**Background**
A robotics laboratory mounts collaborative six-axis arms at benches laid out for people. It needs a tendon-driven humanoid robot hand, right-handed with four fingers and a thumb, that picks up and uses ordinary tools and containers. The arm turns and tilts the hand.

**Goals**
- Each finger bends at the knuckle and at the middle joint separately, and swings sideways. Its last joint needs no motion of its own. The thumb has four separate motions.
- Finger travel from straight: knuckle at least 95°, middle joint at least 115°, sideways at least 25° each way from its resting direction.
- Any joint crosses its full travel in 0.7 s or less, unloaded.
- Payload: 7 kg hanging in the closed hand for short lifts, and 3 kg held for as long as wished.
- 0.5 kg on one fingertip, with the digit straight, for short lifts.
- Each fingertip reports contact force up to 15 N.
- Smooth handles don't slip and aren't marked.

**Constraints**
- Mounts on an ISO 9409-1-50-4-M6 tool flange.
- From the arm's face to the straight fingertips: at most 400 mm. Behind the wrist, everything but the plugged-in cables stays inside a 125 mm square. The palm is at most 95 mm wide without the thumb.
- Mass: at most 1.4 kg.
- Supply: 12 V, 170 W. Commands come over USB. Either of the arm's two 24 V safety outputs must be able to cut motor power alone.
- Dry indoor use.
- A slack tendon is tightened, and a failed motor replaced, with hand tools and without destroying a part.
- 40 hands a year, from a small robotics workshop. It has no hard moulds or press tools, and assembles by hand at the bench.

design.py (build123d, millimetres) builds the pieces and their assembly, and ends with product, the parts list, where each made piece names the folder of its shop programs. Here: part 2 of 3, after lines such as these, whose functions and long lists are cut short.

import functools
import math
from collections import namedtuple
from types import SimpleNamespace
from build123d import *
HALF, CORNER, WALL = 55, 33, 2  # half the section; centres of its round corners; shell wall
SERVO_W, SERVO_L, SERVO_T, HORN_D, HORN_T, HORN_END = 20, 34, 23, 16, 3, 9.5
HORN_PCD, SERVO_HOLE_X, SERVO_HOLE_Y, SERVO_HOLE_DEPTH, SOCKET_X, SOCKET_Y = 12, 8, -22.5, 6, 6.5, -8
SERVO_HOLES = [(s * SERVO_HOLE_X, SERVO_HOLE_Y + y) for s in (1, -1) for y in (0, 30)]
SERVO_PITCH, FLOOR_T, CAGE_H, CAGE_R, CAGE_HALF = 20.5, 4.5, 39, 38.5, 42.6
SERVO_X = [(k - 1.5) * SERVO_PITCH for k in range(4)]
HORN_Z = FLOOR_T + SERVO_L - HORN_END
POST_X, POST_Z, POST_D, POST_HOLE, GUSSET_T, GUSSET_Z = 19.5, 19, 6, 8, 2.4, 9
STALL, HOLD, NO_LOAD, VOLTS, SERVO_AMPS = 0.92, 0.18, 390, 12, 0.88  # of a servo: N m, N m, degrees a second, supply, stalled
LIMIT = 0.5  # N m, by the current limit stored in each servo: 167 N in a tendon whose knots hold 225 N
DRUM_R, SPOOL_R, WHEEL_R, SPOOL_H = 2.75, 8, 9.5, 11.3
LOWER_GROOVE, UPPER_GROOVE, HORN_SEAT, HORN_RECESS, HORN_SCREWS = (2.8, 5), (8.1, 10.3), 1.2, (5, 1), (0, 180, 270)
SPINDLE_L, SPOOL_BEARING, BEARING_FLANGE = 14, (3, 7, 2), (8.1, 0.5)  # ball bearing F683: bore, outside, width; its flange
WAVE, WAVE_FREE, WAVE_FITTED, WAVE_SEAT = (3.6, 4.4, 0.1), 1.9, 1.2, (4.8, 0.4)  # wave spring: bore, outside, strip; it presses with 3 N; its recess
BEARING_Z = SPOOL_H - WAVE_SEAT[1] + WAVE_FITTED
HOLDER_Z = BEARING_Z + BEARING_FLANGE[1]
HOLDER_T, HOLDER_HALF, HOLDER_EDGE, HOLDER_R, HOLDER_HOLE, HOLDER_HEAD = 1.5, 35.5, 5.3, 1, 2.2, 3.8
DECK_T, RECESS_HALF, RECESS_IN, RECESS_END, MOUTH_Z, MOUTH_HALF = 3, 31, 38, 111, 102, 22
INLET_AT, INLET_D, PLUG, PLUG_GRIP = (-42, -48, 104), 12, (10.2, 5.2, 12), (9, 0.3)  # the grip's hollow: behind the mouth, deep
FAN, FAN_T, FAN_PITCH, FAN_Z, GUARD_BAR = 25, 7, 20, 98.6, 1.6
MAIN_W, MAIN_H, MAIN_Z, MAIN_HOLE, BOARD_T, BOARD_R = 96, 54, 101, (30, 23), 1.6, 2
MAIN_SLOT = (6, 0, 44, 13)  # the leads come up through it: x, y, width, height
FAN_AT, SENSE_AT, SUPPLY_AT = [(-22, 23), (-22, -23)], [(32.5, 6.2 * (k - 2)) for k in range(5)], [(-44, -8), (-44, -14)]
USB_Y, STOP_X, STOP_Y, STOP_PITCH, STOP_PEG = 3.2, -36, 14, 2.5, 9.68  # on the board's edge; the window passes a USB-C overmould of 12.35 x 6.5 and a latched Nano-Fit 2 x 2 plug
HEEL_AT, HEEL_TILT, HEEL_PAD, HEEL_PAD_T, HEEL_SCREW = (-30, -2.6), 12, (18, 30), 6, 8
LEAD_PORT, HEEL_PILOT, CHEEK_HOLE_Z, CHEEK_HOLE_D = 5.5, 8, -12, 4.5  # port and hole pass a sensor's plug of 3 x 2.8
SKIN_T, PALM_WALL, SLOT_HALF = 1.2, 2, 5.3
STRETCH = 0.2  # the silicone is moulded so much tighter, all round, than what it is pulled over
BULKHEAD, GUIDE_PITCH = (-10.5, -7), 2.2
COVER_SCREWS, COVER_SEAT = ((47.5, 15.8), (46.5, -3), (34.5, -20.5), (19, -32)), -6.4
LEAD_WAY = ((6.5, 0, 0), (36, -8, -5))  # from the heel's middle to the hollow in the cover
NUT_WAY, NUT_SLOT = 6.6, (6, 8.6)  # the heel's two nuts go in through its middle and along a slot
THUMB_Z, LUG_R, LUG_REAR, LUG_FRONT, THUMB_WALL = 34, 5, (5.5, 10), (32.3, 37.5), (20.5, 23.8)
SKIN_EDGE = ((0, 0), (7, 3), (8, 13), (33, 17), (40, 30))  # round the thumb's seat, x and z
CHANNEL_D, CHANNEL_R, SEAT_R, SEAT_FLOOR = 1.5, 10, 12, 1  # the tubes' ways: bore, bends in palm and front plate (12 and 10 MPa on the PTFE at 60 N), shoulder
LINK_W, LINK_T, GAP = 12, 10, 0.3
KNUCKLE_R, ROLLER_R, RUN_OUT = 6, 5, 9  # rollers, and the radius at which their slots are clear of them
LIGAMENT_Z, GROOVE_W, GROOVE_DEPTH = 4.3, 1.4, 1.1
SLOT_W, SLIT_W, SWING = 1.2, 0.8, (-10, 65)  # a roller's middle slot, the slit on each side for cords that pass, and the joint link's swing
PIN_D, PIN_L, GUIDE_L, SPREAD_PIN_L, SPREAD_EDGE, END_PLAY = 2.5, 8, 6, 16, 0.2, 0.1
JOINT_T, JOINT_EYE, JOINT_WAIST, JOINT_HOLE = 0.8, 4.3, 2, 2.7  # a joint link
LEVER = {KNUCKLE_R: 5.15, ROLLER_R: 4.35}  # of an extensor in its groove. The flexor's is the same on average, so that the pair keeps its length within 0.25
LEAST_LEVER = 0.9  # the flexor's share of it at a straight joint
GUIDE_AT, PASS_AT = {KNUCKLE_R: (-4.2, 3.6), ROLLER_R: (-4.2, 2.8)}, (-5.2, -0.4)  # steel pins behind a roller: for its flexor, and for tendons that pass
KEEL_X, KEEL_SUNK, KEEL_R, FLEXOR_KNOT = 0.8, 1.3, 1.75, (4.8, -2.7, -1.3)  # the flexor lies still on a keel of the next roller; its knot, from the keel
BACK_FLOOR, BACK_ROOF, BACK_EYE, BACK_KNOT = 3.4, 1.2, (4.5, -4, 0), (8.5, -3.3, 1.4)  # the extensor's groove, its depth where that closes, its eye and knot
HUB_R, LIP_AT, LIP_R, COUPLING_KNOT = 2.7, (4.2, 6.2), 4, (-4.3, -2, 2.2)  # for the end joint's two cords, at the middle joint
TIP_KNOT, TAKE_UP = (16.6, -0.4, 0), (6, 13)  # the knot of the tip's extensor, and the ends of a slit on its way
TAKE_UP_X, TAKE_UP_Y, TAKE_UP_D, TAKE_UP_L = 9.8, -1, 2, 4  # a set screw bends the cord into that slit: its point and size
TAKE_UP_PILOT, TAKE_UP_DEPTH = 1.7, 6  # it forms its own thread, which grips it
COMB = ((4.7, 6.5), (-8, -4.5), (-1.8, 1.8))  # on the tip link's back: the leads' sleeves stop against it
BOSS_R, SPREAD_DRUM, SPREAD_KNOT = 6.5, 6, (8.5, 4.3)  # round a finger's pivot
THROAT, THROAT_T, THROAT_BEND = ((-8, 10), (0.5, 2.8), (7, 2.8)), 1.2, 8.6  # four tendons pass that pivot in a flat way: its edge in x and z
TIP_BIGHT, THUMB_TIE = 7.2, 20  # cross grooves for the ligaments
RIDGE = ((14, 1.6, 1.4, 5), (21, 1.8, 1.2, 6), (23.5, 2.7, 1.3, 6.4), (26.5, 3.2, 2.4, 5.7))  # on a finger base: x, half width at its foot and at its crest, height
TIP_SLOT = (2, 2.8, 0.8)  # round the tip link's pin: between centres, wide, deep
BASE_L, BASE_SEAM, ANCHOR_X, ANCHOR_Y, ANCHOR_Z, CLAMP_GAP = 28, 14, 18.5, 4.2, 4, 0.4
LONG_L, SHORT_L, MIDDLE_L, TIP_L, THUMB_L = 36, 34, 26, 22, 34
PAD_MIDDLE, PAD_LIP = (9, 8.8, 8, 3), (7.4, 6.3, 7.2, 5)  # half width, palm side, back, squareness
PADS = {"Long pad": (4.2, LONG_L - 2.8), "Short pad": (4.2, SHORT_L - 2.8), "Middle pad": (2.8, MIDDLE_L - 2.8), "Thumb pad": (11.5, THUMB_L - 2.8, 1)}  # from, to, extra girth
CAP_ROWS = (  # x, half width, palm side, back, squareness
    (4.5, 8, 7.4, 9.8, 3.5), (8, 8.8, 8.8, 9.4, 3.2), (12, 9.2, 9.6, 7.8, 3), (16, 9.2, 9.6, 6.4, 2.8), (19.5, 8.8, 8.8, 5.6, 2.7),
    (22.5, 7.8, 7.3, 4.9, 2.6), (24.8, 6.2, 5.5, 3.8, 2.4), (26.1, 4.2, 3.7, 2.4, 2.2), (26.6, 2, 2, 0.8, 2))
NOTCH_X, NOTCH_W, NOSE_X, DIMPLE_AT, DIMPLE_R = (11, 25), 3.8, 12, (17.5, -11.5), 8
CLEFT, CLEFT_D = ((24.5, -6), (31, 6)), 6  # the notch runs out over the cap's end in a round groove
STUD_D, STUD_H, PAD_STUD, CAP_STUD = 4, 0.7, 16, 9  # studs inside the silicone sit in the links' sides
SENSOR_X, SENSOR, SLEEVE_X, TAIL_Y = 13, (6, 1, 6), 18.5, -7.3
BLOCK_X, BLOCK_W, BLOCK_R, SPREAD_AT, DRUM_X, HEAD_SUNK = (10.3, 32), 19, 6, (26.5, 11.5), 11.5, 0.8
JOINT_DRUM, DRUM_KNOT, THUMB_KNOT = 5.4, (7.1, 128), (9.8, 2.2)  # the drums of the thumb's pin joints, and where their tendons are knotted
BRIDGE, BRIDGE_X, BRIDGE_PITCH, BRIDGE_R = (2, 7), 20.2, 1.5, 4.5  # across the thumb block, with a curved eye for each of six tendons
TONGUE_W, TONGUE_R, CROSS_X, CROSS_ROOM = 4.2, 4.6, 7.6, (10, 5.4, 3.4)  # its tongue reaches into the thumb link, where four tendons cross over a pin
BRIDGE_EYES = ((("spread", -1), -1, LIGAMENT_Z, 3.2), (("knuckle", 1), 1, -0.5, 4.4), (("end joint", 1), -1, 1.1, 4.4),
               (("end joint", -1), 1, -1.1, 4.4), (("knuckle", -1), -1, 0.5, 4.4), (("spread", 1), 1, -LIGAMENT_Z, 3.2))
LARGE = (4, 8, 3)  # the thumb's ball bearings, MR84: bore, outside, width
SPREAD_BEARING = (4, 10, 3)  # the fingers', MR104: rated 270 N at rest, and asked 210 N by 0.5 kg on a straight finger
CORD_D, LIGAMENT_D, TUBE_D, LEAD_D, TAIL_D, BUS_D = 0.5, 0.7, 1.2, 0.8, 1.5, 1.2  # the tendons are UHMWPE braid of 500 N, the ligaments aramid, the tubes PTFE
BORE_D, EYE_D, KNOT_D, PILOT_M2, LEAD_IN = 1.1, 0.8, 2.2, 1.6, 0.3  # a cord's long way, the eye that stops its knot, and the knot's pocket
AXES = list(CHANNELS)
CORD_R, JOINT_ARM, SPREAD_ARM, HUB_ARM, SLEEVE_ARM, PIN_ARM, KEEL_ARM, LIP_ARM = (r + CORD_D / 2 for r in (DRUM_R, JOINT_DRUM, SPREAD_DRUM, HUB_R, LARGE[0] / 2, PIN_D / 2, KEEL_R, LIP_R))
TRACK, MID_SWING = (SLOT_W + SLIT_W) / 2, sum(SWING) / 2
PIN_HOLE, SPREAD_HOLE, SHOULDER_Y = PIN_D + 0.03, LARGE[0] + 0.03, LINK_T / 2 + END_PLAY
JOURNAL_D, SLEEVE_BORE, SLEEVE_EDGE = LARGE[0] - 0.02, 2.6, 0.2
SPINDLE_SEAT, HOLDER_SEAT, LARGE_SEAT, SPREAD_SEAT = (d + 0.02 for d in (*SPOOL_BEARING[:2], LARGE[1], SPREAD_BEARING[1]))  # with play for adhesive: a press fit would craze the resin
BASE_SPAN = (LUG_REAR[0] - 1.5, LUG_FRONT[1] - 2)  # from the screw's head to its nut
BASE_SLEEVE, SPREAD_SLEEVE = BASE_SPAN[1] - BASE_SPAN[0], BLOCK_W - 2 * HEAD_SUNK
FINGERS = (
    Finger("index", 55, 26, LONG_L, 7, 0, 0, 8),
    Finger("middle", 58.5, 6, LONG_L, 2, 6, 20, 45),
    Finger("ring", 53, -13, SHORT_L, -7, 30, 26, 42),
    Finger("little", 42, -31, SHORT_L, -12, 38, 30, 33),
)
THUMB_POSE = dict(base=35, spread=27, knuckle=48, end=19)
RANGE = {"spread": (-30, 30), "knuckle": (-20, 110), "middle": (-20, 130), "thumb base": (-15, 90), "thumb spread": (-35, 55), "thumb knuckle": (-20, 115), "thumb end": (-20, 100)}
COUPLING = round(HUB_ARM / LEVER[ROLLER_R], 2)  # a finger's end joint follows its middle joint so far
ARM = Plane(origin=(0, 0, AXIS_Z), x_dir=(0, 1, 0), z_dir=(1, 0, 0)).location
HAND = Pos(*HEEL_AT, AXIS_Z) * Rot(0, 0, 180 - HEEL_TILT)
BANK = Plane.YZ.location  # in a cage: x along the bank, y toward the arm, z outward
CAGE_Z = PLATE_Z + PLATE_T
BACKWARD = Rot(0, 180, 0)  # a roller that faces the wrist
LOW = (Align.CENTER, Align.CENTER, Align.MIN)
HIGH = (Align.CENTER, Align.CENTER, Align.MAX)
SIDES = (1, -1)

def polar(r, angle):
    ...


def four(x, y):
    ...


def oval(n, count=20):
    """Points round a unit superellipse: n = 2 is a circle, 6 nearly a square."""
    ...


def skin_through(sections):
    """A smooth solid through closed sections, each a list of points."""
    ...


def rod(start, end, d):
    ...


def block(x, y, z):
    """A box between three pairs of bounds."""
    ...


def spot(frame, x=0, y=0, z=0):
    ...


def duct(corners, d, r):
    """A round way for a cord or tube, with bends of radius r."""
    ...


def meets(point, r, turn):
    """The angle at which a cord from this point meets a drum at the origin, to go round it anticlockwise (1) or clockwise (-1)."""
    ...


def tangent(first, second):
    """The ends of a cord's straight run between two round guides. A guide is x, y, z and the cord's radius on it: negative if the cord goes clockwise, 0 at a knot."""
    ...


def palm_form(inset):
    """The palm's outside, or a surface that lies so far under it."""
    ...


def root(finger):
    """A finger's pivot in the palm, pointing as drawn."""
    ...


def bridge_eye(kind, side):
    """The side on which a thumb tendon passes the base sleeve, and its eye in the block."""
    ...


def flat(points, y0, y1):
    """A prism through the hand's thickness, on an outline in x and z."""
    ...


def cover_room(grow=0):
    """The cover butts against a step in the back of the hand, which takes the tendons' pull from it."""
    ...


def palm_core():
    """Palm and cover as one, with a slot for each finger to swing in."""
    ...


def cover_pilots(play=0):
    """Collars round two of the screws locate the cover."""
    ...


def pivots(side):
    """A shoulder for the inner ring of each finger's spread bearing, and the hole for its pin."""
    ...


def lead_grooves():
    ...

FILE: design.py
def make_palm_cover():
    """The back of the hand over the fingers' pivots, under the skin."""
    shoulders, holes = pivots(-1)
    with BuildPart() as room:
        add(cover_room(-1.5))
        with Locations(*map(root, FINGERS)):
            add(block((BULKHEAD[0], 60), (-31, 31), (-13, 13)), mode=Mode.SUBTRACT)
        add([rod((x, -31, z), (x, 0, z), 6.4) for x, z in COVER_SCREWS], mode=Mode.SUBTRACT)
        add(palm_form(SKIN_T + PALM_WALL), mode=Mode.INTERSECT)
    with BuildPart() as cover:
        add(palm_core())
        add(cover_room(), mode=Mode.INTERSECT)
        add([shoulders, *cover_pilots()])
        add([room.part, holes, *lead_grooves()], mode=Mode.SUBTRACT)
        add(rod(*LEAD_WAY, LEAD_PORT) & block((0, 28), (-8.4, 0), (-20, 20)), mode=Mode.SUBTRACT)
        add([rod((x, y, z), (x, -20, z), d) for x, z in COVER_SCREWS for y, d in ((0, 2.2), (COVER_SEAT, 4.2))], mode=Mode.SUBTRACT)
    return cover.part


def skin_openings():
    """What the skin leaves bare: the heel with the thumb's seat, and a hole for each finger with its leads."""
    heel = flat([(-30, -60), (0, -60), *SKIN_EDGE, (SKIN_EDGE[-1][0], 60), (-30, 60)], -30, 30)
    near, holes = LINK_W / 2 + GAP, []
    for f in FINGERS:  # webs stay between the fingers; the two outer sides are cut back for the spread
        low, high = 12 if f is FINGERS[-1] else 6, 12 if f is FINGERS[0] else 2
        holes.append(root(f) * flat([(0, -near), (20, -near - low), (20, near + high), (0, near)], -SLOT_HALF, SLOT_HALF))
    return [heel, *[hole + groove for hole, groove in zip(holes, lead_grooves())]]


def make_palm_skin():
    with BuildPart() as skin:
        add(palm_form(0))
        add(palm_form(SKIN_T + STRETCH), mode=Mode.SUBTRACT)
        add(skin_openings(), mode=Mode.SUBTRACT)
    return skin.part


# ================================================================ digits


def own_guide(r, side, x=0):
    """What a joint's own tendon meets in its first roller, at x: the flexor (1) goes under a pin, the extensor (-1) round the roller's back."""
    return (x + GUIDE_AT[r][0], GUIDE_AT[r][1], 0, PIN_ARM) if side > 0 else (x, 0, 0, LEVER[r])


def pass_guides(side, x=0):
    """The next joint's tendons go under a pin, over the first roller's pin and under the second's, so that this joint doesn't pull them."""
    z = side * TRACK
    return (x + PASS_AT[0], PASS_AT[1], z, PIN_ARM), (x, 0, z, -PIN_ARM), (0, 0, z, PIN_ARM)


def keel_guides(r):
    """A flexor crosses its joint in the open, and goes over the keel to its knot."""
    keel = KEEL_X, r - KEEL_SUNK, 0
    return (*keel, -KEEL_ARM), (*(Vector(keel) + Vector(FLEXOR_KNOT)), 0)


def coupling_guides(side, x=0):
    """A cord of the end joint goes from its knot over the middle joint's hubs. Where the extensor lifts off the second hub, a lip takes it up."""
    (u, y, z), track = COUPLING_KNOT, -side * TRACK
    return [(x + u, y, -side * z, 0), (x, 0, track, side * HUB_ARM), (0, 0, track, side * HUB_ARM)] + [(*LIP_AT, track, LIP_ARM)] * (side < 0)


def cross_guide(kind, side):
    """The pin that holds a thumb tendon on its side of the spread sleeve."""
    return CROSS_X, 0, bridge_eye(kind, side)[1][1], side * PIN_ARM


def far_guide(kind, side, r, x):
    """What a tendon meets at the knuckle."""
    return own_guide(r, side, x) if kind == "knuckle" else pass_guides(side, x)[0]


def bore(first, second, d=BORE_D):
    """The ends of a run's bore, which lies flush with a printed guide, so that the cord meets no step."""
    return tangent(*[(x, y, z, r + math.copysign((d - CORD_D) / 2 - 0.03, r) * (abs(r) > PIN_ARM)) for x, y, z, r in (first, second)])


def base_way(kind, side, run=tangent):
    """Corners of a tendon in the finger base, from the throat to the knuckle."""
    y, z = side * CORD_D / 2, (-side if kind == "knuckle" else side) * SLEEVE_ARM
    return [Vector(THROAT[-1][0] - 0.5, y, z), *run((THROAT_BEND, y, z, 0), far_guide(kind, side, KNUCKLE_R, BASE_L))]


def grooved(outline, floor):
    """A link's body, with a groove for the ligaments along each edge."""
    with BuildPart() as body:
        extrude(outline, LINK_W / 2, both=True)
        with Locations((0, 0, LIGAMENT_Z), (0, 0, -LIGAMENT_Z)):
            Box(200, 50, GROOVE_W, mode=Mode.SUBTRACT)
        extrude(floor, LINK_W / 2, both=True)
    return body.part


def bar_outline(length, r0, r1, inset=0):
    with BuildSketch() as outline:
        Rectangle(length, LINK_T - 2 * inset, align=(Align.MIN, Align.CENTER))
        Circle(r0 - inset)
        with Locations((length, 0)):
            Circle(r1 - inset)
    return outline.sketch


def fork(r, reach, passed=False):
    """What is cut from a roller that faces +x: the extensor's groove, which begins so far behind it, the joint link's slot, and the slits for tendons that pass."""
    with BuildPart() as cut:
        with BuildSketch():
            Polygon((0, 0), (0, -BACK_FLOOR), (-reach, -BACK_FLOOR), (-reach, -RUN_OUT), (RUN_OUT, -RUN_OUT), (RUN_OUT, 0), align=None)
            Circle(LEVER[r] - CORD_D / 2, mode=Mode.SUBTRACT)
            Circle(JOINT_EYE / 2 + GAP)
            Polygon((0, 0), *[polar(RUN_OUT, a) for a in SWING], align=None)
            for angle in SWING:
                Rectangle(RUN_OUT, JOINT_WAIST + 2 * GAP, rotation=angle, align=(Align.MIN, Align.CENTER))
        extrude(amount=SLOT_W / 2, both=True)
        if passed:
            with BuildSketch():
                Polygon((0, 0), polar(RUN_OUT, SWING[0] - 8), polar(RUN_OUT, SWING[1]), align=None)
            extrude(amount=SLOT_W / 2 + SLIT_W, both=True)
    return cut.part


def pin_slit(side, *onward):
    """Room for the passing tendons on one side of a roller's pin, and on to their bores."""
    room = PIN_D / 2 + EYE_D
    with BuildPart() as slit:
        with BuildSketch():
            Polygon((0, 0), polar(RUN_OUT, MID_SWING + 35 * side), polar(room, MID_SWING + 100 * side), *onward, align=None)
        extrude(amount=SLOT_W / 2 + SLIT_W, both=True)
    return slit.part


def hub_slit(side, z, lip=False):
    """A slit that leaves a hub for a cord of the end joint: the flexor's (1) on the roller's back, the extensor's on its palm side."""
    edge = [polar(RUN_OUT, MID_SWING + 12 * side), polar(RUN_OUT, MID_SWING - 63 * side), polar(HUB_R + EYE_D, MID_SWING - 133 * side)]
    centre = -LIP_AT[0], LIP_AT[1]
    with BuildPart() as slit:
        with BuildSketch(Plane.XY.offset(z)):
            Polygon((0, 0), *(edge[:2] + [centre, (-HUB_R - EYE_D, HUB_R / 2)] if lip else edge), align=None)
            Circle(HUB_R, mode=Mode.SUBTRACT)
            if lip:
                with Locations(centre):
                    Circle(LIP_R, mode=Mode.SUBTRACT)
        extrude(amount=SLIT_W / 2, both=True)
    return slit.part


def pin_hole(x):
    """A joint's pin stops on a web, through which a drift pushes it out again."""
    with BuildPart() as hole:
        for side in SIDES:
            with Locations(Pos(x, 0, 0) * Rot(90 - 90 * side, 0, 0) * Pos(0, 0, LINK_W / 2)):
                Cone(PIN_HOLE / 2, PIN_HOLE / 2 + LEAD_IN, LEAD_IN, align=HIGH)
        for z0, z1, d in ((-LINK_W / 2, PIN_L / 2, PIN_HOLE), (0, LINK_W / 2, BORE_D), (LINK_W / 2 - 0.6, LINK_W / 2, PIN_HOLE)):
            add(rod((x, 0, z0), (x, 0, z1), d))
        with Locations((x, 0, PIN_L / 2)):  # the drill's point
            Cone(PIN_D / 2, BORE_D / 2, 0.4, align=LOW)
    return hole.part


def guide_hole(x, y, side=1):
    """A guide pin goes in from this side, to the floor of its hole."""
    with BuildPart() as hole, Locations(Pos(x, y, side * LINK_W / 2) * Rot(90 - 90 * side, 0, 0)):
        Cylinder(PIN_HOLE / 2, (LINK_W + GUIDE_L) / 2, align=HIGH)
        Cone(PIN_HOLE / 2, PIN_HOLE / 2 + END_PLAY, END_PLAY, align=HIGH)
    return hole.part


def first_roller(x, r, extensor, passed=False):
    """What is cut from the roller at a link's far end. The extensor comes along this run; the flexor leaves its pin through a window."""
    (start, end), (u, v), room = extensor, GUIDE_AT[r], PIN_D / 2 + EYE_D
    opens = start.X + (end.X - start.X) * (BACK_ROOF - r - start.Y) / (end.Y - start.Y)
    cuts = [fork(r, x - opens, passed), block((u, RUN_OUT), (v - room - END_PLAY, RUN_OUT), (-SLOT_W / 2, SLOT_W / 2)), guide_hole(u, v)]
    if passed:
        behind, floor = PASS_AT[0] - 0.5, PASS_AT[1] - room - END_PLAY
        cuts += [pin_slit(1, (u, v - room), (behind, PASS_AT[1]), (behind, floor), (u, floor)), guide_hole(*PASS_AT)]
    return [Pos(x, 0, 0) * cut for cut in cuts] + [pin_hole(x)]


def keel(r):
    x, y, _, _ = keel_guides(r)[0]
    return rod((x, y, -SLOT_W / 2 - SLIT_W), (x, y, SLOT_W / 2 + SLIT_W), 2 * (KEEL_R + CORD_D))


def second_roller(r, reach, passed=False):
    """What is cut from the roller at a link's near end, with the flexor's groove round the keel, its eye, and its knot's pocket in the link's side."""
    (x, y, _, _), (leaves, knot), room = keel_guides(r)[0], bore(*keel_guides(r), EYE_D), PIN_D / 2 + EYE_D + END_PLAY
    cuts = [fork(r, reach, passed)] + [pin_slit(-1, (-PIN_D, -room), (-PIN_D, -PIN_D / 4))] * passed
    with BuildPart() as groove:
        with BuildSketch(), Locations((x, y)):
            end = math.degrees(math.atan2(leaves.Y - y, leaves.X - x)) - 5
            Polygon((0, 0), *[polar(2 * KEEL_ARM, a) for a in (end, 100, 170)], align=None)
            Circle(KEEL_R, mode=Mode.SUBTRACT)
        extrude(amount=SLOT_W / 2, both=True)
    return [BACKWARD * cut for cut in cuts] + [pin_hole(0), groove.part, rod(leaves, knot, EYE_D), side_pocket(knot)]


def side_pocket(knot):
    """A stopper knot is tied outside and drawn back into this pocket, against its eye."""
    x, y, z = knot
    return rod((x, y, z - math.copysign(1, z)), (x, y, math.copysign(LINK_W, z)), KNOT_D)


def cross_grooves(x):
    """They join a link's two ligament grooves on each face."""
    return [block((x - 0.5, x + 0.5), sorted((s * (LINK_T / 2 - GROOVE_DEPTH), s * LINK_T)), (-LIGAMENT_Z, LIGAMENT_Z)) for s in SIDES]


def studs(x, silicone=False):
    """Two pockets in a link's sides, or the studs that are pressed into them."""
    return [rod((x, 0, side * (LINK_W / 2 - STUD_H)), (x, 0, side * LINK_W), STUD_D + 0.06 * silicone) for side in SIDES]


def phalanx(length, r0, hubs=None):
    """A link between two rolling joints. The hubs of the end joint's cords are at its "far" end in a first link, and at its "near" end in a finger's middle link."""
    runs = [bore((coupling_guides if hubs == "near" else pass_guides)(side)[-1], own_guide(ROLLER_R, side, length)) for side in SIDES]
    x, y, z = BACK_KNOT
    cuts = [*second_roller(r0, BACK_EYE[0] + GAP, passed=hubs != "near"), *first_roller(length, ROLLER_R, runs[1]), *studs(PAD_STUD)]
    cuts += [*[rod(*run, BORE_D) for run in runs], rod(BACK_EYE, BACK_KNOT, EYE_D), rod((x, y + 1, z), (x, -LINK_T, z), KNOT_D)]
    for side in SIDES:
        if hubs == "near":
            cuts.append(BACKWARD * hub_slit(side, side * TRACK, lip=side < 0))
        if hubs == "far":
            knot, lands = bore(*coupling_guides(side, length)[:2], EYE_D)
            cuts += [Pos(length, 0, 0) * hub_slit(side, -side * TRACK), rod(knot, lands + (lands - knot) / 10, EYE_D), side_pocket(knot)]
    with BuildPart() as link:
        add([grooved(bar_outline(length, r0, ROLLER_R), bar_outline(length, r0, ROLLER_R, GROOVE_DEPTH)), keel(r0)])
        for cut in cuts:
            add(cut, mode=Mode.SUBTRACT)
    return link.part


def make_long_link():
    return phalanx(LONG_L, KNUCKLE_R, hubs="far")


def make_short_link():
    return phalanx(SHORT_L, KNUCKLE_R, hubs="far")


def make_middle_link():
    return phalanx(MIDDLE_L, ROLLER_R, hubs="near")


def make_thumb_middle_link():
    return phalanx(MIDDLE_L, ROLLER_R)


def tip_outline(inset=0):
    with BuildSketch() as outline:
        Circle(ROLLER_R - inset)
        if inset:
            Rectangle(NOSE_X - 2, LINK_T - 2 * inset, align=(Align.MIN, Align.CENTER))
        t, start = LINK_T / 2, (NOSE_X - 2) * bool(inset)
        Polygon((start, -t), (NOSE_X, -t), (NOSE_X + 4, -2.4), (TIP_L, -1), (TIP_L, 2), (TIP_L - 3, t), (start, t), align=None)
    return outline.sketch


def tip_form(less=0):
    """The tip link's outside; a little narrower, it is the inside of its cap."""
    half = LINK_W / 2 - less
    with BuildPart() as form:
        extrude(tip_outline(), half, both=True)
        taper = [(-10, 7), (NOSE_X + 3, 7), (NOSE_X + 3, half), (TIP_L, half - 2)]
        add(flat(taper + [(x, -z) for x, z in reversed(taper)], -10, 10), mode=Mode.INTERSECT)
        add(studs(CAP_STUD, silicone=bool(less)), mode=Mode.SUBTRACT)
    return form.part


def tip_way(x):
    """The place, at x, of the extensor's eye through the tip link."""
    start, knot = tangent(own_guide(ROLLER_R, -1), (*TIP_KNOT, 0))
    return start + (knot - start) * (x - start.X) / (knot.X - start.X)


def make_tip_link():
    (near, far), floor = map(tip_way, TAKE_UP), TAKE_UP_DEPTH - LINK_T / 2 - GAP
    cuts = [*second_roller(ROLLER_R, ROLLER_R / 2), *cross_grooves(TIP_BIGHT)]
    with BuildPart() as link:
        add(grooved(tip_outline(), tip_outline(GROOVE_DEPTH)))
        add(tip_form(), mode=Mode.INTERSECT)
        add([keel(ROLLER_R), block(*COMB)])
        add(block(COMB[0], (COMB[1][0], TAIL_Y + LEAD_D), (-LEAD_D, LEAD_D)), mode=Mode.SUBTRACT)
        for cut in cuts:
            add(cut, mode=Mode.SUBTRACT)
        # The extensor's eye opens into a slit, where a finger's set screw takes up as much as 1.4 mm of its two cords.
        with BuildSketch():
            Polygon(near + (0, -EYE_D * 0.7), far + (0, -EYE_D * 0.7), (far.X, floor), (TAKE_UP_X - TAKE_UP_D / 2, floor), near + (0, EYE_D), align=None)
        extrude(amount=(EYE_D + END_PLAY) / 2, both=True, mode=Mode.SUBTRACT)
        add(rod(tip_way(ROLLER_R / 2 - GAP), TIP_KNOT, EYE_D), mode=Mode.SUBTRACT)
        with Locations(Pos(TAKE_UP_X, -LINK_T / 2, 0) * Rot(90, 0, 0)):
            Hole(TAKE_UP_PILOT / 2, TAKE_UP_DEPTH)
        with BuildSketch(*[Plane.XY.offset(s * LINK_W / 2) for s in SIDES]):
            with Locations((TIP_SLOT[0] / 2, 0)):
                SlotCenterToCenter(*TIP_SLOT[:2])
        extrude(amount=TIP_SLOT[2], both=True, mode=Mode.SUBTRACT)
        # Bed of the sensor, and the way of its two leads to the back
        with Locations((SENSOR_X, LINK_T / 2)):
            Box(SENSOR[0] + 0.2, 2 * SENSOR[1], SENSOR[2] + 0.2, mode=Mode.SUBTRACT)
        add(block((SENSOR_X + SENSOR[0] / 2, SLEEVE_X + 1.2), (-8, 8), (-NOTCH_W / 2, NOTCH_W / 2)), mode=Mode.SUBTRACT)
    return link.part


def base_outline(inset=0):
    with BuildSketch() as outline:
        with Locations((BASE_L, 0)):
            Circle(KNUCKLE_R - inset)
        t, crown = ANCHOR_Y, KNUCKLE_R - inset
        with BuildLine():
            Polyline((ANCHOR_X + 2.2, t), (BASE_SEAM, t), (BASE_SEAM, -t), (ANCHOR_X + 2.2, -t))
            for s in SIDES:
                TangentArc((BASE_L, s * crown), (ANCHOR_X + 2.2, s * t), tangent=(-1, 0))
            Line((BASE_L, crown), (BASE_L, -crown))
        make_face()
    return outline.sketch


def make_finger_base():
    """Swings in the palm on two bearings, and carries the knuckle's first roller."""
    t, (x, z) = LINK_T / 2, SPREAD_KNOT
    cuts = first_roller(BASE_L, KNUCKLE_R, base_way("knuckle", -1, bore)[1:], passed=True)
    cuts += [duct(base_way(kind, side, bore), BORE_D, CHANNEL_R) for kind in ("knuckle", "middle joint") for side in SIDES]
    u, w = polar(SPREAD_ARM, meets(SPREAD_KNOT, SPREAD_ARM, 1))
    for side in SIDES:
        cuts += [rod((u, 0, side * w), (x, 0, side * z), EYE_D), rod((x, 0, side * (z - 0.8)), (x, 0, side * LINK_W), KNOT_D)]
    with BuildPart() as base:
        add(grooved(base_outline(), base_outline(GROOVE_DEPTH)))
        with BuildSketch(Plane.XZ):
            Circle(BOSS_R)
            Rectangle(BASE_SEAM + 1.5, LINK_W, align=(Align.MIN, Align.CENTER))
        extrude(amount=t, both=True)
        for x, foot, crest, high in RIDGE:  # rises toward the knuckle, over the tendons
            with BuildSketch(Plane.YZ.offset(x)):
                half = [(-high, crest), (-ANCHOR_Y + 0.2, foot), (ANCHOR_Y - 0.2, foot), (high, crest)]
                Polygon(*[(y, -z) for y, z in half], *reversed(half), align=None)
        loft(ruled=True)
        with Locations((BASE_SEAM - 0.2, t), (BASE_SEAM - 0.2, -t)):
            Box(0.4, 0.6, LINK_W, mode=Mode.SUBTRACT)
        for side in SIDES:
            add([rod((ANCHOR_X, side * ANCHOR_Y, z), (ANCHOR_X, 0, z), PILOT_M2) for z in (ANCHOR_Z, -ANCHOR_Z)], mode=Mode.SUBTRACT)
            with Locations(Pos(0, side * t, 0) * Rot(-90 * side, 0, 0)):  # bearing seat, relieved under the inner ring
                CounterBoreHole(2.7, SPREAD_SEAT / 2, SPREAD_BEARING[2], t)
                Cylinder(SPREAD_SEAT / 2 - 1, SPREAD_BEARING[2] + GAP, align=HIGH, mode=Mode.SUBTRACT)
                Cone(SPREAD_SEAT / 2, SPREAD_SEAT / 2 + LEAD_IN, LEAD_IN, align=HIGH, mode=Mode.SUBTRACT)
        # Groove for the spread tendons
        with BuildSketch(Plane.XZ):
            with Locations((BOSS_R - 1, 0)):
                Rectangle(2 * BOSS_R, 2 * BOSS_R + 2, align=(Align.MAX, Align.CENTER))
            Circle(SPREAD_DRUM, mode=Mode.SUBTRACT)
            floor = [polar(SPREAD_DRUM, meets(SPREAD_KNOT, SPREAD_ARM, 1) - 2), (SPREAD_KNOT[0], SPREAD_KNOT[1] - EYE_D)]
            Polygon(*[(x, -z) for x, z in floor], *reversed(floor), align=None, mode=Mode.SUBTRACT)
        extrude(amount=0.5, both=True, mode=Mode.SUBTRACT)
        with BuildSketch(Plane.XZ) as throat:
            Polygon(*[(x, -z) for x, z in THROAT], *reversed(THROAT), align=None)
            fillet(throat.vertices().group_by(Axis.X)[1], CHANNEL_R)
        extrude(amount=THROAT_T / 2, both=True, mode=Mode.SUBTRACT)
        for cut in cuts:
            add(cut, mode=Mode.SUBTRACT)
    return base.part


def joint_link(r):
    """Keeps a joint's rollers in line. It has play on both pins, so that the rollers meet and carry the pull."""
    with BuildPart() as link:
        with BuildSketch():
            Rectangle(2 * r, JOINT_WAIST, align=(Align.MIN, Align.CENTER))
            with Locations((0, 0), (2 * r, 0)):
                Circle(JOINT_EYE / 2)
                Circle(JOINT_HOLE / 2, mode=Mode.SUBTRACT)
        extrude(amount=JOINT_T)
    return link.part


def make_knuckle_link():
    return joint_link(KNUCKLE_R)


def make_joint_link():
    return joint_link(ROLLER_R)


def bridge_way(kind, side):
    """Corners of a thumb tendon in the block: off the base sleeve, through its eye, and on to the spread sleeve or drum.
    It lies on both through their whole ranges, and its mate on their other sides, so that the pair keeps its length."""
    passes, (x, y, z) = bridge_eye(kind, side)
    r = JOINT_ARM if kind == "spread" else SLEEVE_ARM
    up, along = polar(r, meets((z - SPREAD_AT[1], x - SPREAD_AT[0]), r, -side))
    return [(x, *polar(SLEEVE_ARM, meets((y, z), SLEEVE_ARM, -passes))), (x, y, z), (SPREAD_AT[0] + along, y, SPREAD_AT[1] + up)]

def make_thumb_block():
    """Turns between the palm's lugs, and forks round the thumb's first link."""
    (x0, x1), (px, pz), inner = BLOCK_X, SPREAD_AT, LINK_W / 2 + GAP
    eyes, knot = [duct(bridge_way(*eye[0]), EYE_D, BRIDGE_R) for eye in BRIDGE_EYES], polar(*DRUM_KNOT)
    with BuildPart() as bridge:  # a saddle under the link, with a tongue in its slot
        add(block((x0 + 6, x1 - 1.5), (-inner, inner), BRIDGE))
        add([rod((px, s * TONGUE_W / 2, pz), (px, s * inner, pz), 2 * (KNUCKLE_R + GAP)) for s in SIDES], mode=Mode.SUBTRACT)
        add(rod((px, -inner, pz), (px, inner, pz), 2 * TONGUE_R), mode=Mode.SUBTRACT)
    with BuildPart() as part:
        back, wall = DRUM_X + 1.3, x0 + 6
        plate = [(back, -2.5), (x1, -2.5), (x1, pz - 3), (px + 2.5, pz + 3.8), (px - 2.5, pz + 3.8), (back, 3)]
        add([flat(plate, inner, BLOCK_W / 2), flat(plate, -BLOCK_W / 2, -inner)])
        add(rod((x0, 0, 0), (wall, 0, 0), 2 * BLOCK_R))
        add(rod((x1 - 3.6, 0, 0), (x1, 0, 0), 2 * BLOCK_R - 1.4))
        add(block((x1 - 3.6, x1), (-inner, inner), (-2.5, 2.5)))
        add(flat([(back, -2.5), (wall, -2.5), (wall, 9), (back + 1, 11.5), (back, 11.5)], -inner - 0.5, inner + 0.5))
        add(bridge.part)
        add([rod((px, s * (LINK_W / 2 + END_PLAY), pz), (px, s * inner, pz), 5.2) for s in SIDES])  # shoulders for the inner rings
        with BuildSketch(Plane.YZ.offset(wall)):  # the opposed thumb's cheek clears the tendons
            with Locations((inner, -2.5)):
                Rectangle(2, 2, rotation=45)
        extrude(amount=x1 - 3.6 - wall, mode=Mode.SUBTRACT)
        # Groove for the two tendons that turn it
        with BuildSketch(Plane.YZ.offset(DRUM_X)):
            Circle(BLOCK_R + 0.3)
            Circle(JOINT_DRUM, mode=Mode.SUBTRACT)
        extrude(amount=0.5, both=True, mode=Mode.SUBTRACT)
        add(rod((x0, *knot), (back + 1.5, *knot), 7))
        add([rod((DRUM_X, *polar(JOINT_ARM, meets(knot, JOINT_ARM, s))), (DRUM_X, *knot), EYE_D) for s in SIDES], mode=Mode.SUBTRACT)
        add([rod((x0, 0, 0), (x1, 0, 0), 5.7), rod((x0, 0, 0), (x0 + LARGE[2], 0, 0), LARGE_SEAT), rod((x1 - LARGE[2], 0, 0), (x1, 0, 0), LARGE_SEAT)], mode=Mode.SUBTRACT)
        add([rod((x0, *knot), (back - 0.1, *knot), KNOT_D + 1), *eyes], mode=Mode.SUBTRACT)
        with Locations(Pos(x0, 0, 0) * Rot(0, -90, 0), Pos(x1, 0, 0) * Rot(0, 90, 0)):
            Cone(LARGE_SEAT / 2, LARGE_SEAT / 2 + LEAD_IN, LEAD_IN, align=HIGH, mode=Mode.SUBTRACT)
        add([rod((px, -10, pz), (px, 10, pz), SPREAD_HOLE), rod((px, SPREAD_SLEEVE / 2 - END_PLAY, pz), (px, 10, pz), 4.9)], mode=Mode.SUBTRACT)
        with Locations(Pos(px, SPREAD_SLEEVE / 2 - END_PLAY, pz) * Rot(90, 0, 0)):
            Cone(SPREAD_HOLE / 2 + SPREAD_EDGE, SPREAD_HOLE / 2, SPREAD_EDGE, align=LOW, mode=Mode.SUBTRACT)
        with BuildSketch(Plane.XZ.offset(BLOCK_W / 2)):
            with Locations((px, pz)):
                RegularPolygon(2.55, 6, major_radius=False)
        extrude(amount=-HEAD_SUNK, mode=Mode.SUBTRACT)
        with Locations(*[(18.5 + 2.2 * k, s * BLOCK_W / 2, -2.5) for k in range(4) for s in SIDES]):  # flutes in the cheeks' edges
            Box(1.1, 2, 6, mode=Mode.SUBTRACT)
    return part.part


def make_thumb_link():
    """Swings in the block on two bearings, and carries the first roller of the thumb's knuckle."""
    runs = [bore(cross_guide(kind, side), far_guide(kind, side, ROLLER_R, THUMB_L)) for kind in ("knuckle", "end joint") for side in SIDES]
    cuts = [*first_roller(THUMB_L, ROLLER_R, runs[1], passed=True), guide_hole(CROSS_X, 0, -1), *[rod(*run, BORE_D) for run in runs], *studs(PAD_STUD), *cross_grooves(THUMB_TIE)]
    with BuildPart() as link:
        add(grooved(bar_outline(THUMB_L, KNUCKLE_R, ROLLER_R), bar_outline(THUMB_L, JOINT_DRUM + GROOVE_DEPTH, ROLLER_R, GROOVE_DEPTH)))
        with Locations((SLEEVE_ARM, 0, 0)):  # slot for the block's tongue, and room for the tendons to cross
            Box(2 * RUN_OUT, 2 * RUN_OUT, TONGUE_W + 0.4, align=(Align.MAX, Align.CENTER, Align.CENTER), mode=Mode.SUBTRACT)
        Box(*CROSS_ROOM, align=(Align.MIN, Align.CENTER, Align.CENTER), mode=Mode.SUBTRACT)
        for side in SIDES:
            with Locations(Pos(0, 0, side * LINK_W / 2) * Rot(90 - 90 * side, 0, 0)):
                CounterBoreHole(3, LARGE_SEAT / 2, LARGE[2], LINK_W / 2)
                Cone(LARGE_SEAT / 2, LARGE_SEAT / 2 + LEAD_IN, LEAD_IN, align=HIGH, mode=Mode.SUBTRACT)
            x, y, z = THUMB_KNOT[0], -side * THUMB_KNOT[1], side * LIGAMENT_Z
            add(block((x - 4, x + 2), sorted((0, -side * LINK_T / 2)), (z - GROOVE_W / 2, z + GROOVE_W / 2)))  # roofs the spread tendon's eye
            add(rod((x, y, side * LINK_W), (x, y, side * 3.2), KNOT_D), mode=Mode.SUBTRACT)
            add(rod((*polar(JOINT_ARM, meets((x, y), JOINT_ARM, -side)), z), (x, y, z), EYE_D), mode=Mode.SUBTRACT)
        for cut in cuts:
            add(cut, mode=Mode.SUBTRACT)
    return link.part


def sleeve(length):
    """The journal of two bearings, let into the walls on both sides. An M2.5 screw and its nut clamp only the steel."""
    with BuildPart() as tube:
        Cylinder(JOURNAL_D / 2, length, align=LOW)
        chamfer(tube.edges().filter_by(GeomType.CIRCLE), SLEEVE_EDGE)
        Hole(SLEEVE_BORE / 2)
    return tube.part


def make_base_sleeve():
    """Six tendons bend round it between the palm's lugs, so it is turned from quenched and tempered steel."""
    return sleeve(BASE_SLEEVE)


def make_spread_sleeve():
    return sleeve(SPREAD_SLEEVE)


def digit_form(rows):
    return skin_through([[(x, v * (palm + back) / 2 + (palm - back) / 2, u * half) for u, v in oval(n)] for x, half, palm, back, n in rows])


def pad_form(start, end, more=0):
    """A barrel, fullest on the palm side."""
    slim = [(k / 3 - 1) ** 2 for k in range(7)]
    rows = [[a + (b - a) * f for a, b in zip(PAD_MIDDLE, PAD_LIP)] for f in slim]
    return digit_form([(start + (end - start) * k / 6, half + more / 2, palm + more, back + more, n) for k, (half, palm, back, n) in enumerate(rows)])


def pad_core(start, end):
    with BuildPart() as core:
        with BuildSketch(Plane.YZ.offset(start)):
            Rectangle(LINK_T - 2 * STRETCH, LINK_W - 2 * STRETCH)
            with Locations((-LINK_T / 2, 0)):
                RectangleRounded(2 * LEAD_D + 0.6, 2 * LEAD_D + 0.6, 0.5)
        extrude(amount=end - start)
        add(studs(PAD_STUD, silicone=True), mode=Mode.SUBTRACT)
    return core.part


def pad(name):
    start, end = PADS[name][:2]
    with BuildPart() as part:
        add(pad_form(*PADS[name]))
        add(pad_core(start - 1, end + 1), mode=Mode.SUBTRACT)
    return part.part


def make_long_pad():
    return pad("Long pad")


def make_short_pad():
    return pad("Short pad")


def make_middle_pad():
    return pad("Middle pad")


def make_thumb_pad():
    return pad("Thumb pad")


def cap_notch():
    """The cap is open along its back, over the sensor's tails, and dips toward them."""
    with BuildPart() as notch:
        with Locations(DIMPLE_AT):
            Sphere(DIMPLE_R, rotation=(0, 0, -90))
        add(block(NOTCH_X, (-12, 0), (-NOTCH_W / 2, NOTCH_W / 2)))
        add(rod(*CLEFT, CLEFT_D))
    return notch.part


def cap_core():
    """The tip link, with a channel under the cap's collar for the leads."""
    return tip_form(STRETCH) + block((0, NOTCH_X[0]), (-8.2, -4), (-NOTCH_W / 2, NOTCH_W / 2))


def make_tip_cap():
    with BuildPart() as cap:
        add(digit_form(CAP_ROWS))
        add([cap_core(), cap_notch()], mode=Mode.SUBTRACT)
    return cap.part


# ================================================================ board


def make_main_board():
    with BuildPart() as board:
        with BuildSketch():
            RectangleRounded(MAIN_W, MAIN_H, BOARD_R)
            with Locations(MAIN_SLOT[:2]):
                RectangleRounded(*MAIN_SLOT[2:], BOARD_R, mode=Mode.SUBTRACT)
        extrude(amount=BOARD_T)
        with Locations(*four(*MAIN_HOLE)):
            Hole(1.6)
        with Locations(*SUPPLY_AT):
            Hole(1.1)
        with Locations(*[(STOP_X - STOP_PEG, STOP_Y + s * STOP_PITCH / 2) for s in SIDES]):
            Hole(0.85)
    return board.part


# ================================================================ bought parts


def make_servo():
    with BuildPart() as case:
        with BuildSketch(Plane.XY.offset(-HORN_T)):
            with Locations((0, HORN_END - SERVO_L / 2)):
                RectangleRounded(SERVO_W, SERVO_L, 1)
        extrude(amount=-SERVO_T)
        with Locations((0, 0, -HORN_T)):
            Hole(4.05, 5)
            with Locations(*SERVO_HOLES):
                Hole(1, SERVO_HOLE_DEPTH)
        with Locations(*[(s * SOCKET_X, SOCKET_Y, -HORN_T - SERVO_T) for s in SIDES]):  # two keyed bus sockets
            Box(4, 10, 6, align=LOW, mode=Mode.SUBTRACT)
    return case.part


def make_horn():
    with BuildPart() as horn:
        Cylinder(HORN_D / 2, HORN_T - 0.1, align=HIGH)
        Cylinder(4, HORN_T + 4.9, align=HIGH)
        Hole(2.5, 1)
        with PolarLocations(HORN_PCD / 2, 4):
            Hole(1)
    return horn.part


def ring(inner, outer, width):
    with BuildPart() as part:
        Cylinder(outer / 2, width)
        Hole(inner / 2)
    return part.part


def make_inner_ring(size):
    return ring(size[0], size[0] + (size[1] - size[0]) * 0.3, size[2])


def make_outer_ring(size):
    """With its balls and shields."""
    with BuildPart() as part:
        add(ring(size[0] + (size[1] - size[0]) * 0.3 + 0.05, size[1], size[2]))
        with Locations((0, 0, size[2] / 2), (0, 0, -size[2] / 2)):
            Cylinder(size[1] / 2 - 0.6, 0.4, mode=Mode.SUBTRACT)
    return part.part


def make_flanged_ring():
    with BuildPart() as part:
        add(make_outer_ring(SPOOL_BEARING))
        with BuildSketch(Plane.XY.offset(-SPOOL_BEARING[2] / 2)):
            Circle(BEARING_FLANGE[0] / 2)
            Circle(SPOOL_BEARING[1] / 2 - 0.3, mode=Mode.SUBTRACT)
        extrude(amount=BEARING_FLANGE[1])
    return part.part


def make_wave_spring():
    """Three turns of two and a half waves, crest to crest, at the fitted length."""
    strip, rise, angles = WAVE[2], 0.08, range(0, 1081, 12)
    heights = [(WAVE_FITTED - strip - 2 * rise) * a / angles[-1] + rise - polar(rise, 2.5 * a)[0] for a in angles]
    rims = [Edge.make_spline([Vector(*polar(d / 2, a), z) for a, z in zip(angles, heights)], parameters=list(angles)) for d in WAVE[:2]]
    with BuildPart() as spring:
        add(Solid.extrude(Face.make_surface_from_curves(*rims), (0, 0, strip)))
    return spring.part


def make_screw(d, length, head, height, key, button=False):
    with BuildPart() as screw:
        Cylinder(head / 2, height, align=LOW)
        top = screw.edges().filter_by(GeomType.CIRCLE).sort_by(Axis.Z)[-1]
        chamfer(top, height * (0.6 if button else 0.12))
        Cylinder(d / 2, length, align=HIGH)
        with BuildSketch(Plane.XY.offset(height)):
            RegularPolygon(key / 2, 6, major_radius=False)
        extrude(amount=-0.55 * height, mode=Mode.SUBTRACT)
    return screw.part


def make_countersunk(d, length, head=None):
    """Its origin lies in the top of its head, which is that of ISO 10642 unless given."""
    head = head or 2.24 * d
    with BuildPart() as screw:
        Cone(d / 2, head / 2, (head - d) / 2, align=HIGH)
        Cylinder(d / 2, length, align=HIGH)
        with BuildSketch():
            RegularPolygon((d + 1) / 4, 6, major_radius=False)
        extrude(amount=-0.37 * d, mode=Mode.SUBTRACT)
    return screw.part


def make_set_screw(d, length, key):
    with BuildPart() as screw:
        Cylinder(d / 2, length, align=HIGH)
        chamfer(screw.edges().filter_by(GeomType.CIRCLE).sort_by(Axis.Z)[0], 0.12 * d)
        with BuildSketch():
            RegularPolygon(key / 2, 6, major_radius=False)
        extrude(amount=-d / 2, mode=Mode.SUBTRACT)
    return screw.part


def make_nut(d, flats, height):
    with BuildPart() as nut:
        with BuildSketch():
            RegularPolygon(flats / 2, 6, major_radius=False)
        extrude(amount=height)
        Hole(d / 2)
    return nut.part


def make_insert(length):
    with BuildPart() as insert:
        Cylinder(2, length, align=HIGH)
        Hole(1.5)
    return insert.part


def make_pin(d, length, edge=0.2):
    with BuildPart() as pin:
        Cylinder(d / 2, length, align=LOW)
        chamfer(pin.edges().filter_by(GeomType.CIRCLE), edge)
    return pin.part


def make_fan():
    with BuildPart() as fan:
        with BuildSketch():
            RectangleRounded(FAN, FAN, 2)
            Circle(FAN / 2 - 0.8, mode=Mode.SUBTRACT)
            with GridLocations(FAN_PITCH, FAN_PITCH, 2, 2):
                Circle(1.4, mode=Mode.SUBTRACT)
        extrude(amount=FAN_T)
        with Locations((0, 0, 0.5)):
            Cylinder(6, FAN_T - 0.5, align=LOW)
        with Locations((0, 0, FAN_T - 0.5)):
            Box(FAN - 1, 1.5, 1)
            Box(1.5, FAN - 1, 1)
        with Locations((0, 0, 3.2)), PolarLocations(8, 7):
            Box(5.4, 5.5, 0.6, rotation=(40, 0, 0))
    return fan.part


def make_inlet():
    with BuildPart() as inlet:
        Box(*PLUG, align=HIGH)
        Box(PLUG[0] - 1.4, PLUG[1] - 1.4, 6, align=HIGH, mode=Mode.SUBTRACT)
        with Locations((2.5, 0, -1), (-2.5, 0, -1)):
            Cylinder(1, 5, align=HIGH)
        with Locations(*[(0, s * PLUG[1] / 2, -PLUG_GRIP[0]) for s in SIDES]):
            Box(6, 2 * PLUG_GRIP[1], 2.2, mode=Mode.SUBTRACT)
    return inlet.part


def make_sensor():
    with BuildPart() as sensor:
        Box(*SENSOR)
    return sensor.part


# ================================================================ where everything sits


def rolled(name, parent, child, frame, r, angle):
    """A rolling joint: its link turns about the first roller by half the angle, and the next phalanx about the second by the other half."""
    link = frame * Rot(0, 0, angle / 2)
    return SimpleNamespace(name=name, parent=parent, child=child, body=f"{name} link", r=r, angle=angle, before=frame, link=link, after=link * Pos(2 * r, 0, 0) * Rot(0, 0, angle / 2))


def finger_chain(f):
    base = HAND * root(f)
    knuckle = rolled(f"{f.name} knuckle", f"{f.name} base", f"{f.name} first", base * Pos(BASE_L, 0, 0), KNUCKLE_R, f.knuckle)
    middle = rolled(f"{f.name} middle joint", knuckle.child, f"{f.name} second", knuckle.after * Pos(f.first, 0, 0), ROLLER_R, f.middle)
    end = rolled(f"{f.name} end joint", middle.child, f"{f.name} tip", middle.after * Pos(MIDDLE_L, 0, 0), ROLLER_R, f.end)
    return SimpleNamespace(name=f.name, finger=f, base=base, rolls=[knuckle, middle, end])


def thumb_chain():
    pivot = HAND * Pos(0, 0, THUMB_Z) * Rot(-THUMB_POSE["base"], 0, 0)
    base = pivot * Plane(origin=(SPREAD_AT[0], 0, SPREAD_AT[1]), x_dir=(0, 0, 1), z_dir=(0, 1, 0)).location * Rot(0, 0, THUMB_POSE["spread"])
    knuckle = rolled("thumb knuckle", "thumb first", "thumb second", base * Pos(THUMB_L, 0, 0), ROLLER_R, THUMB_POSE["knuckle"])
    end = rolled("thumb end joint", knuckle.child, "thumb tip", knuckle.after * Pos(MIDDLE_L, 0, 0), ROLLER_R, THUMB_POSE["end"])
    return SimpleNamespace(name="thumb", block=pivot, base=base, rolls=[knuckle, end])


CHAINS, THUMB = [finger_chain(f) for f in FINGERS], thumb_chain()
DIGITS = [*CHAINS, THUMB]
CAGES = [ARM * Pos(0, 0, CAGE_Z + k * CAGE_H) * Rot(0, 0, 90 * k) for k in (0, 1)]
BANKS = [cage * Rot(0, 0, turn) * BANK * Pos(0, HORN_Z, CAGE_R) for cage in CAGES for turn in (0, 180)]
SERVOS = [bank * Pos(x, 0, 0) for bank in BANKS for x in SERVO_X]
FLIP = Rot(180, 0, 0)

BASE_AXLE = HAND * Pos(BASE_SPAN[0], 0, THUMB_Z) * Plane.YZ.location
MAIN = ARM * Pos(0, 0, MAIN_Z)
FANS = [ARM * Rot(0, 0, turn) * Pos(0, RECESS_IN - WALL, FAN_Z) * Rot(90, 0, 0) for turn in (0, 180)]
FRAME = "frame"

PLACES, BODIES, JOINS, JOINTS, COUPLES, DRIVES, CABLES, BENDS, GEARING = {}, {FRAME: []}, [], [], [], [], [], [], {}


def way(frame, x, y, z):
    return (spot(frame, x, y, z) - frame.position).normalized()


def listed(vector):
    return [round(v, 4) for v in vector]


def put(piece, body, frame):
    """Places one copy and gives its name."""
    PLACES.setdefault(piece, []).append(frame)
    BODIES.setdefault(body, []).append(name := f"{piece}-{len(PLACES[piece])}")
    return name


def step(names, frame, *move):
    """A step of the assembly: the copies come in along this move, given in the frame."""
    return {"put": [names] if isinstance(names, str) else names, "from": listed(way(frame, *move)), "travel": round(Vector(move).length, 1)}


def group(name, first, steps, frame, *move):
    """Builds a unit aside, then brings it in."""
    return [{"group": name, "steps": [{"put": [first]}, *steps]}, step("@" + name, frame, *move)]


def bearing(frame, inner_body, outer_body, seat, axle=None, fit="glue", kind="Large"):
    """Bonded in its seat with retaining compound. The inner ring is a light press on a spread pin, takes a weak compound on a sleeve, and slides on a spindle."""
    rings = [put(f"{kind} bearing inner", inner_body, frame), put(f"{kind} bearing outer", outer_body, frame)]
    JOINS.append([rings[1], seat, "glue"])
    if axle:
        JOINS.append([rings[0], axle, fit])
    return rings


def hinge(name, on, moves, frame, axis, span=None, **more):
    JOINTS.append({"name": name, "type": "hinge", "on": on, "moves": moves, "at": listed(frame.position), "axis": listed(way(frame, *axis)), **({"range": span} if span else {}), **more})


def guide_pins(seat, body, frame, *places, side=1):
    """Polished pins, bonded in a link, on which its tendons slide."""
    pins = [put("Guide pin", body, frame * Pos(x, y, -GUIDE_L / 2)) for x, y in places]
    JOINS.extend([pin, seat, "glue"] for pin in pins)
    return step(pins, frame, 0, 0, 12 * side)


def pinned(joint, near, far, passed=False):
    """The steps that join a link to the one beyond it. Each pin is bonded in its roller."""
    link = put("Joint link" if joint.r == ROLLER_R else "Knuckle link", joint.body, joint.link * Pos(0, 0, -JOINT_T / 2))
    steps = []
    for piece, roller, frame, body, turn in ((link, far, joint.after, joint.child, -MID_SWING), (near, near, joint.before, joint.parent, MID_SWING)):
        pin = put("Joint pin", body, frame * Pos(0, 0, -PIN_L / 2))
        JOINS.append([pin, roller, "glue"])
        steps += [step(piece, frame, *polar(14, 180 + turn), 0), step(pin, frame, 0, 0, -12)]
    return [*steps, guide_pins(near, joint.parent, joint.before, GUIDE_AT[joint.r], *[PASS_AT] * passed)]


def ligament_screws(body, frame, side):
    """Their heads clamp the ligaments, which lie round the shanks."""
    seats = [frame * Pos(ANCHOR_X, side * (ANCHOR_Y + CLAMP_GAP), s * ANCHOR_Z) * Rot(-90 * side, 0, 0) for s in SIDES]
    return step([put("Ligament screw", body, seat) for seat in seats], frame, 0, 8 * side, 0)


def padded(piece, link, body, frame):
    """Once its link is strung, a pad is pushed on from the near end, over the loose cords and leads."""
    name = put(piece, body, frame)
    JOINS.append([name, link, "press"])
    return step(name, frame, -PADS[piece][1] - 2 * KNUCKLE_R, 0, 0)


def roll_joints(joint, span, **more):
    """Two hinges, which the crossed ligaments keep equal: each takes half of the joint's range."""
    half = [(a - joint.angle) / 2 for a in span] if span else None
    hinge(joint.name, joint.parent, joint.body, joint.before, (0, 0, 1), half, **more)
    hinge(joint.name + " roll", joint.body, joint.child, joint.after, (0, 0, 1))
    COUPLES.append({"follows": joint.name + " roll", "drive": joint.name, "ratio": 1, "cable": True})
    GEARING[joint.name] = 2 * LEVER[joint.r] / CORD_R


def outer_links(digit, first):
    """A digit is built from its tip, where its cords begin. Gives the tip link, and the steps as far as the first link."""
    near, far = digit.rolls[-2:]
    middle = put("Thumb middle link" if digit is THUMB else "Middle link", near.child, near.after)
    tip, cap = put("Tip link", far.child, far.after), put("Tip cap", far.child, far.after)
    sensor = put("Tip sensor", far.child, far.after * Pos(SENSOR_X, (LINK_T - SENSOR[1]) / 2, 0))
    JOINS.extend([[cap, tip, "press"], [sensor, tip, "glue"]])
    steps = [step(sensor, far.after, 0, 4, 0), *pinned(far, middle, tip), padded("Middle pad", middle, near.child, near.after), *pinned(near, first, middle, passed=digit is THUMB)]
    if digit is THUMB:
        roll_joints(near, RANGE["thumb knuckle"], after={"thumb spread": RANGE["thumb spread"][0] - THUMB_POSE["spread"]})
        roll_joints(far, RANGE["thumb end"])
    else:  # two cords from the first link turn the end joint with the middle one
        roll_joints(near, RANGE["middle"])
        roll_joints(far, None)
        COUPLES.append({"follows": far.name, "drive": near.name, "ratio": COUPLING, "cable": True})
        steps.append(step(put("Take-up screw", far.child, far.after * Pos(TAKE_UP_X, TAKE_UP_Y - TAKE_UP_L, 0) * Rot(90, 0, 0)), far.after, 0, -8, 0))
    return tip, [*steps, step(cap, far.after, 20, 0, 0)]


def build_finger(chain, skin):
    """Pinned, strung and padded on the bench; its tendons are threaded into the open palm as it is laid in."""
    name, knuckle, body = chain.name, chain.rolls[0], f"{chain.name} base"
    base = put("Finger base", body, chain.base)
    aside = {f"{f.name} spread": RANGE["spread"][f.z > chain.finger.z] for f in FINGERS if f is not chain.finger}  # a finger's neighbours make way for it
    hinge(f"{name} spread", FRAME, body, chain.base, (0, -1, 0), list(RANGE["spread"]), after=aside)
    GEARING[f"{name} spread"] = SPREAD_ARM / CORD_R
    roll_joints(knuckle, RANGE["knuckle"])
    BENDS.append([skin, base])
    upright = chain.base * Rot(90, 0, 0)
    axle = put("Spread pin", FRAME, upright * Pos(0, 0, -SPREAD_PIN_L / 2))
    pivot = [step(bearing(upright * Pos(0, 0, s * (LINK_T - SPREAD_BEARING[2]) / 2), FRAME, body, base, axle, "press", "Spread"), upright, 0, 0, 5 * s) for s in SIDES] + [step(axle, upright, 0, 0, SPREAD_PIN_L)]
    size = "Long" if chain.finger.first == LONG_L else "Short"
    first = put(f"{size} link", knuckle.child, knuckle.after)
    tip, steps = outer_links(chain, first)
    steps += [padded(f"{size} pad", first, knuckle.child, knuckle.after), *pinned(knuckle, base, first, passed=True), *pivot]
    steps += [ligament_screws(body, chain.base, s) for s in SIDES]
    return group(f"{name} finger", tip, steps, HAND, 0, -25, 0)


def build_thumb():
    """The first link turns in the block, and the block between the lugs, each on a sleeve that is pushed in from the side."""
    pivot, link = put("Thumb block", "thumb block", THUMB.block), put("Thumb link", "thumb first", THUMB.base)
    hinge("thumb base", FRAME, "thumb block", THUMB.block * Pos(sum(BLOCK_X) / 2, 0, 0), (-1, 0, 0), [a - THUMB_POSE["base"] for a in RANGE["thumb base"]])
    aloft = {"thumb base": RANGE["thumb base"][1] - THUMB_POSE["base"], "thumb knuckle": -THUMB_POSE["knuckle"] / 2}  # clear of the index finger
    hinge("thumb spread", "thumb block", "thumb first", THUMB.base, (0, 0, 1), [a - THUMB_POSE["spread"] for a in RANGE["thumb spread"]], after=aloft)
    axle, end = THUMB.block * Plane.YZ.location, THUMB.base * Pos(0, 0, -SPREAD_SLEEVE / 2)
    base_sleeve, spread_sleeve = put("Base sleeve", FRAME, BASE_AXLE), put("Spread sleeve", "thumb block", end)
    steps = [step(bearing(axle * Pos(0, 0, x + s * LARGE[2] / 2), FRAME, "thumb block", pivot, base_sleeve), axle, 0, 0, -5 * s) for s, x in zip(SIDES, BLOCK_X)]
    seats = [step(bearing(THUMB.base * Pos(0, 0, s * (LINK_W - LARGE[2]) / 2), "thumb block", "thumb first", link, spread_sleeve), THUMB.base, 0, 0, 5 * s) for s in SIDES]
    tip, links = outer_links(THUMB, link)
    links.append(guide_pins(link, "thumb first", THUMB.base, (CROSS_X, 0), side=-1))
    steps += group("thumb links", tip, [*links, padded("Thumb pad", link, "thumb first", THUMB.base), *seats], THUMB.base, 16, 0, 0)
    steps += [step(spread_sleeve, end, 0, 0, 20), step(put("Nut M2.5", "thumb block", end * FLIP), end, 0, 0, -5),
              step(put("Screw M2.5x20", "thumb block", end * Pos(0, 0, SPREAD_SLEEVE)), end, 0, 0, 24)]
    return [*group("thumb", pivot, steps, THUMB.block, 0, 0, 20), step(base_sleeve, HAND, -38, 0, 0), step(put("Screw M2.5x35", FRAME, BASE_AXLE * FLIP), HAND, -42, 0, 0)]


def build_hand():
    palm, cover, skin = put("Palm", FRAME, HAND), put("Palm cover", FRAME, HAND), put("Palm skin", FRAME, HAND)
    JOINS.append([skin, palm, "press"])
    order = [{"put": [palm]}, {"put": [put("Nut M2.5", FRAME, BASE_AXLE * Pos(0, 0, BASE_SLEEVE))], "path": [listed(way(HAND, 1, 0, 0) * 2.5), listed(way(HAND, 0, 0, 1) * 14)]}]
    for s in SIDES:  # a drop of glue keeps each nut at its end of the slot
        nut = put("Nut M3", FRAME, HAND * Pos(NUT_SLOT[0], 0, s * HEEL_SCREW) * Plane.YZ.location * Rot(0, 0, 90))
        JOINS.append([nut, palm, "glue"])
        order.append({"put": [nut], "path": [listed(way(HAND, 0, 0, -s) * HEEL_SCREW), listed(way(HAND, -1, 0, 0) * 12)]})
    for chain in CHAINS:
        order += build_finger(chain, skin)
    screws = [put("Forming screw", FRAME, HAND * Pos(x, COVER_SEAT, z) * Rot(90, 0, 0)) for x, z in COVER_SCREWS]
    return [*order, step(cover, HAND, 0, -15, 0), step(screws, HAND, 0, -14, 0), step(skin, HAND, 200, 0, 0), *build_thumb()]


def build_servo(k, frame):
    """A servo with its spools, built aside."""
    axis, body = AXES[k], f"{AXES[k]} spool"
    servo, horn = put("Servo", FRAME, frame), put("Servo horn", body, frame)
    lower, spindle, ratchet, upper = (put(piece, body, frame) for piece in ("Lower spool", "Spindle", "Ratchet", "Upper spool"))
    JOINS.append([spindle, lower, "glue"])
    ratio = GEARING.get(axis, JOINT_ARM / CORD_R)
    hinge(body, FRAME, body, frame, (0, 0, 1))
    COUPLES.append({"follows": body, "drive": axis, "ratio": round(ratio, 3), "cable": True})
    # A pair of tendons that passes a pin joint turns its spool by 0.75 of that joint's angle too. The thumb's outer two pass both of its pin joints; the nearer is listed
    digit, kind = axis.split(" ", 1)
    passed = "thumb base" if axis == "thumb spread" else None if kind in ("spread", "base") else f"{digit} spread"
    # The ratings are what the weaker tendon gives after its friction, on its least lever
    gain = ratio * min(arriving(k, j) for j in (0, 1)) * (1 if kind in ("spread", "base") else LEAST_LEVER)
    DRIVES.append({"joint": axis, "by": [servo, horn], "rated": round(HOLD * gain, 2), "peak": round(LIMIT * gain, 2), "speed": round(NO_LOAD / ratio), **({"with": passed} if passed else {})})
    screws = [put("Horn screw", body, frame * Pos(*polar(HORN_PCD / 2, a), HORN_SEAT)) for a in HORN_SCREWS]
    spring = put("Wave spring", body, frame * Pos(0, 0, SPOOL_H - WAVE_SEAT[1]))  # between the upper spool and its bearing's inner ring
    return {"group": f"{axis} drive", "steps": [{"put": [servo, horn]}, *[step(names, frame, 0, 0, 10) for names in (lower, screws, spindle, ratchet, upper, spring)]]}


def build_bank(b):
    """Four servos go in by pairs, with their leads already plugged in. The holder lines them up; then they are screwed tight."""
    bank, order = BANKS[b], []
    for pair in (range(4 * b, 4 * b + 2), range(4 * b + 2, 4 * b + 4)):
        order += [*[build_servo(k, SERVOS[k]) for k in pair], step([f"@{AXES[k]} drive" for k in pair], bank, 0, 40, 0)]
    holder = put("Spool holder", FRAME, bank * Pos(0, 0, HOLDER_Z))
    middle = Pos(0, 0, BEARING_Z + SPOOL_BEARING[2] / 2)
    seats = [step(bearing(SERVOS[k] * middle, f"{AXES[k]} spool", FRAME, holder, kind="Spool"), bank, 0, 0, -4) for k in range(4 * b, 4 * b + 4)]
    order += group(f"holder {b + 1}", holder, seats, bank, 0, 0, 8)
    order.append(step([put("Holder screw", FRAME, bank * Pos(s * POST_X, POST_Z - HORN_Z, HOLDER_Z + HOLDER_T)) for s in SIDES], bank, 0, 0, 10))
    return [*order, step([put("Servo screw", FRAME, bank * Pos(x + s * SERVO_HOLE_X, SERVO_HOLE_Y, 0)) for x in SERVO_X for s in SIDES], bank, 0, 0, 20)]


def inserts(seat, frames, frame, *move):
    names = [put("Insert M3", FRAME, f) for f in frames]
    JOINS.extend([name, seat, "press"] for name in names)  # knurled, and pushed in hot
    return step(names, frame, *move)
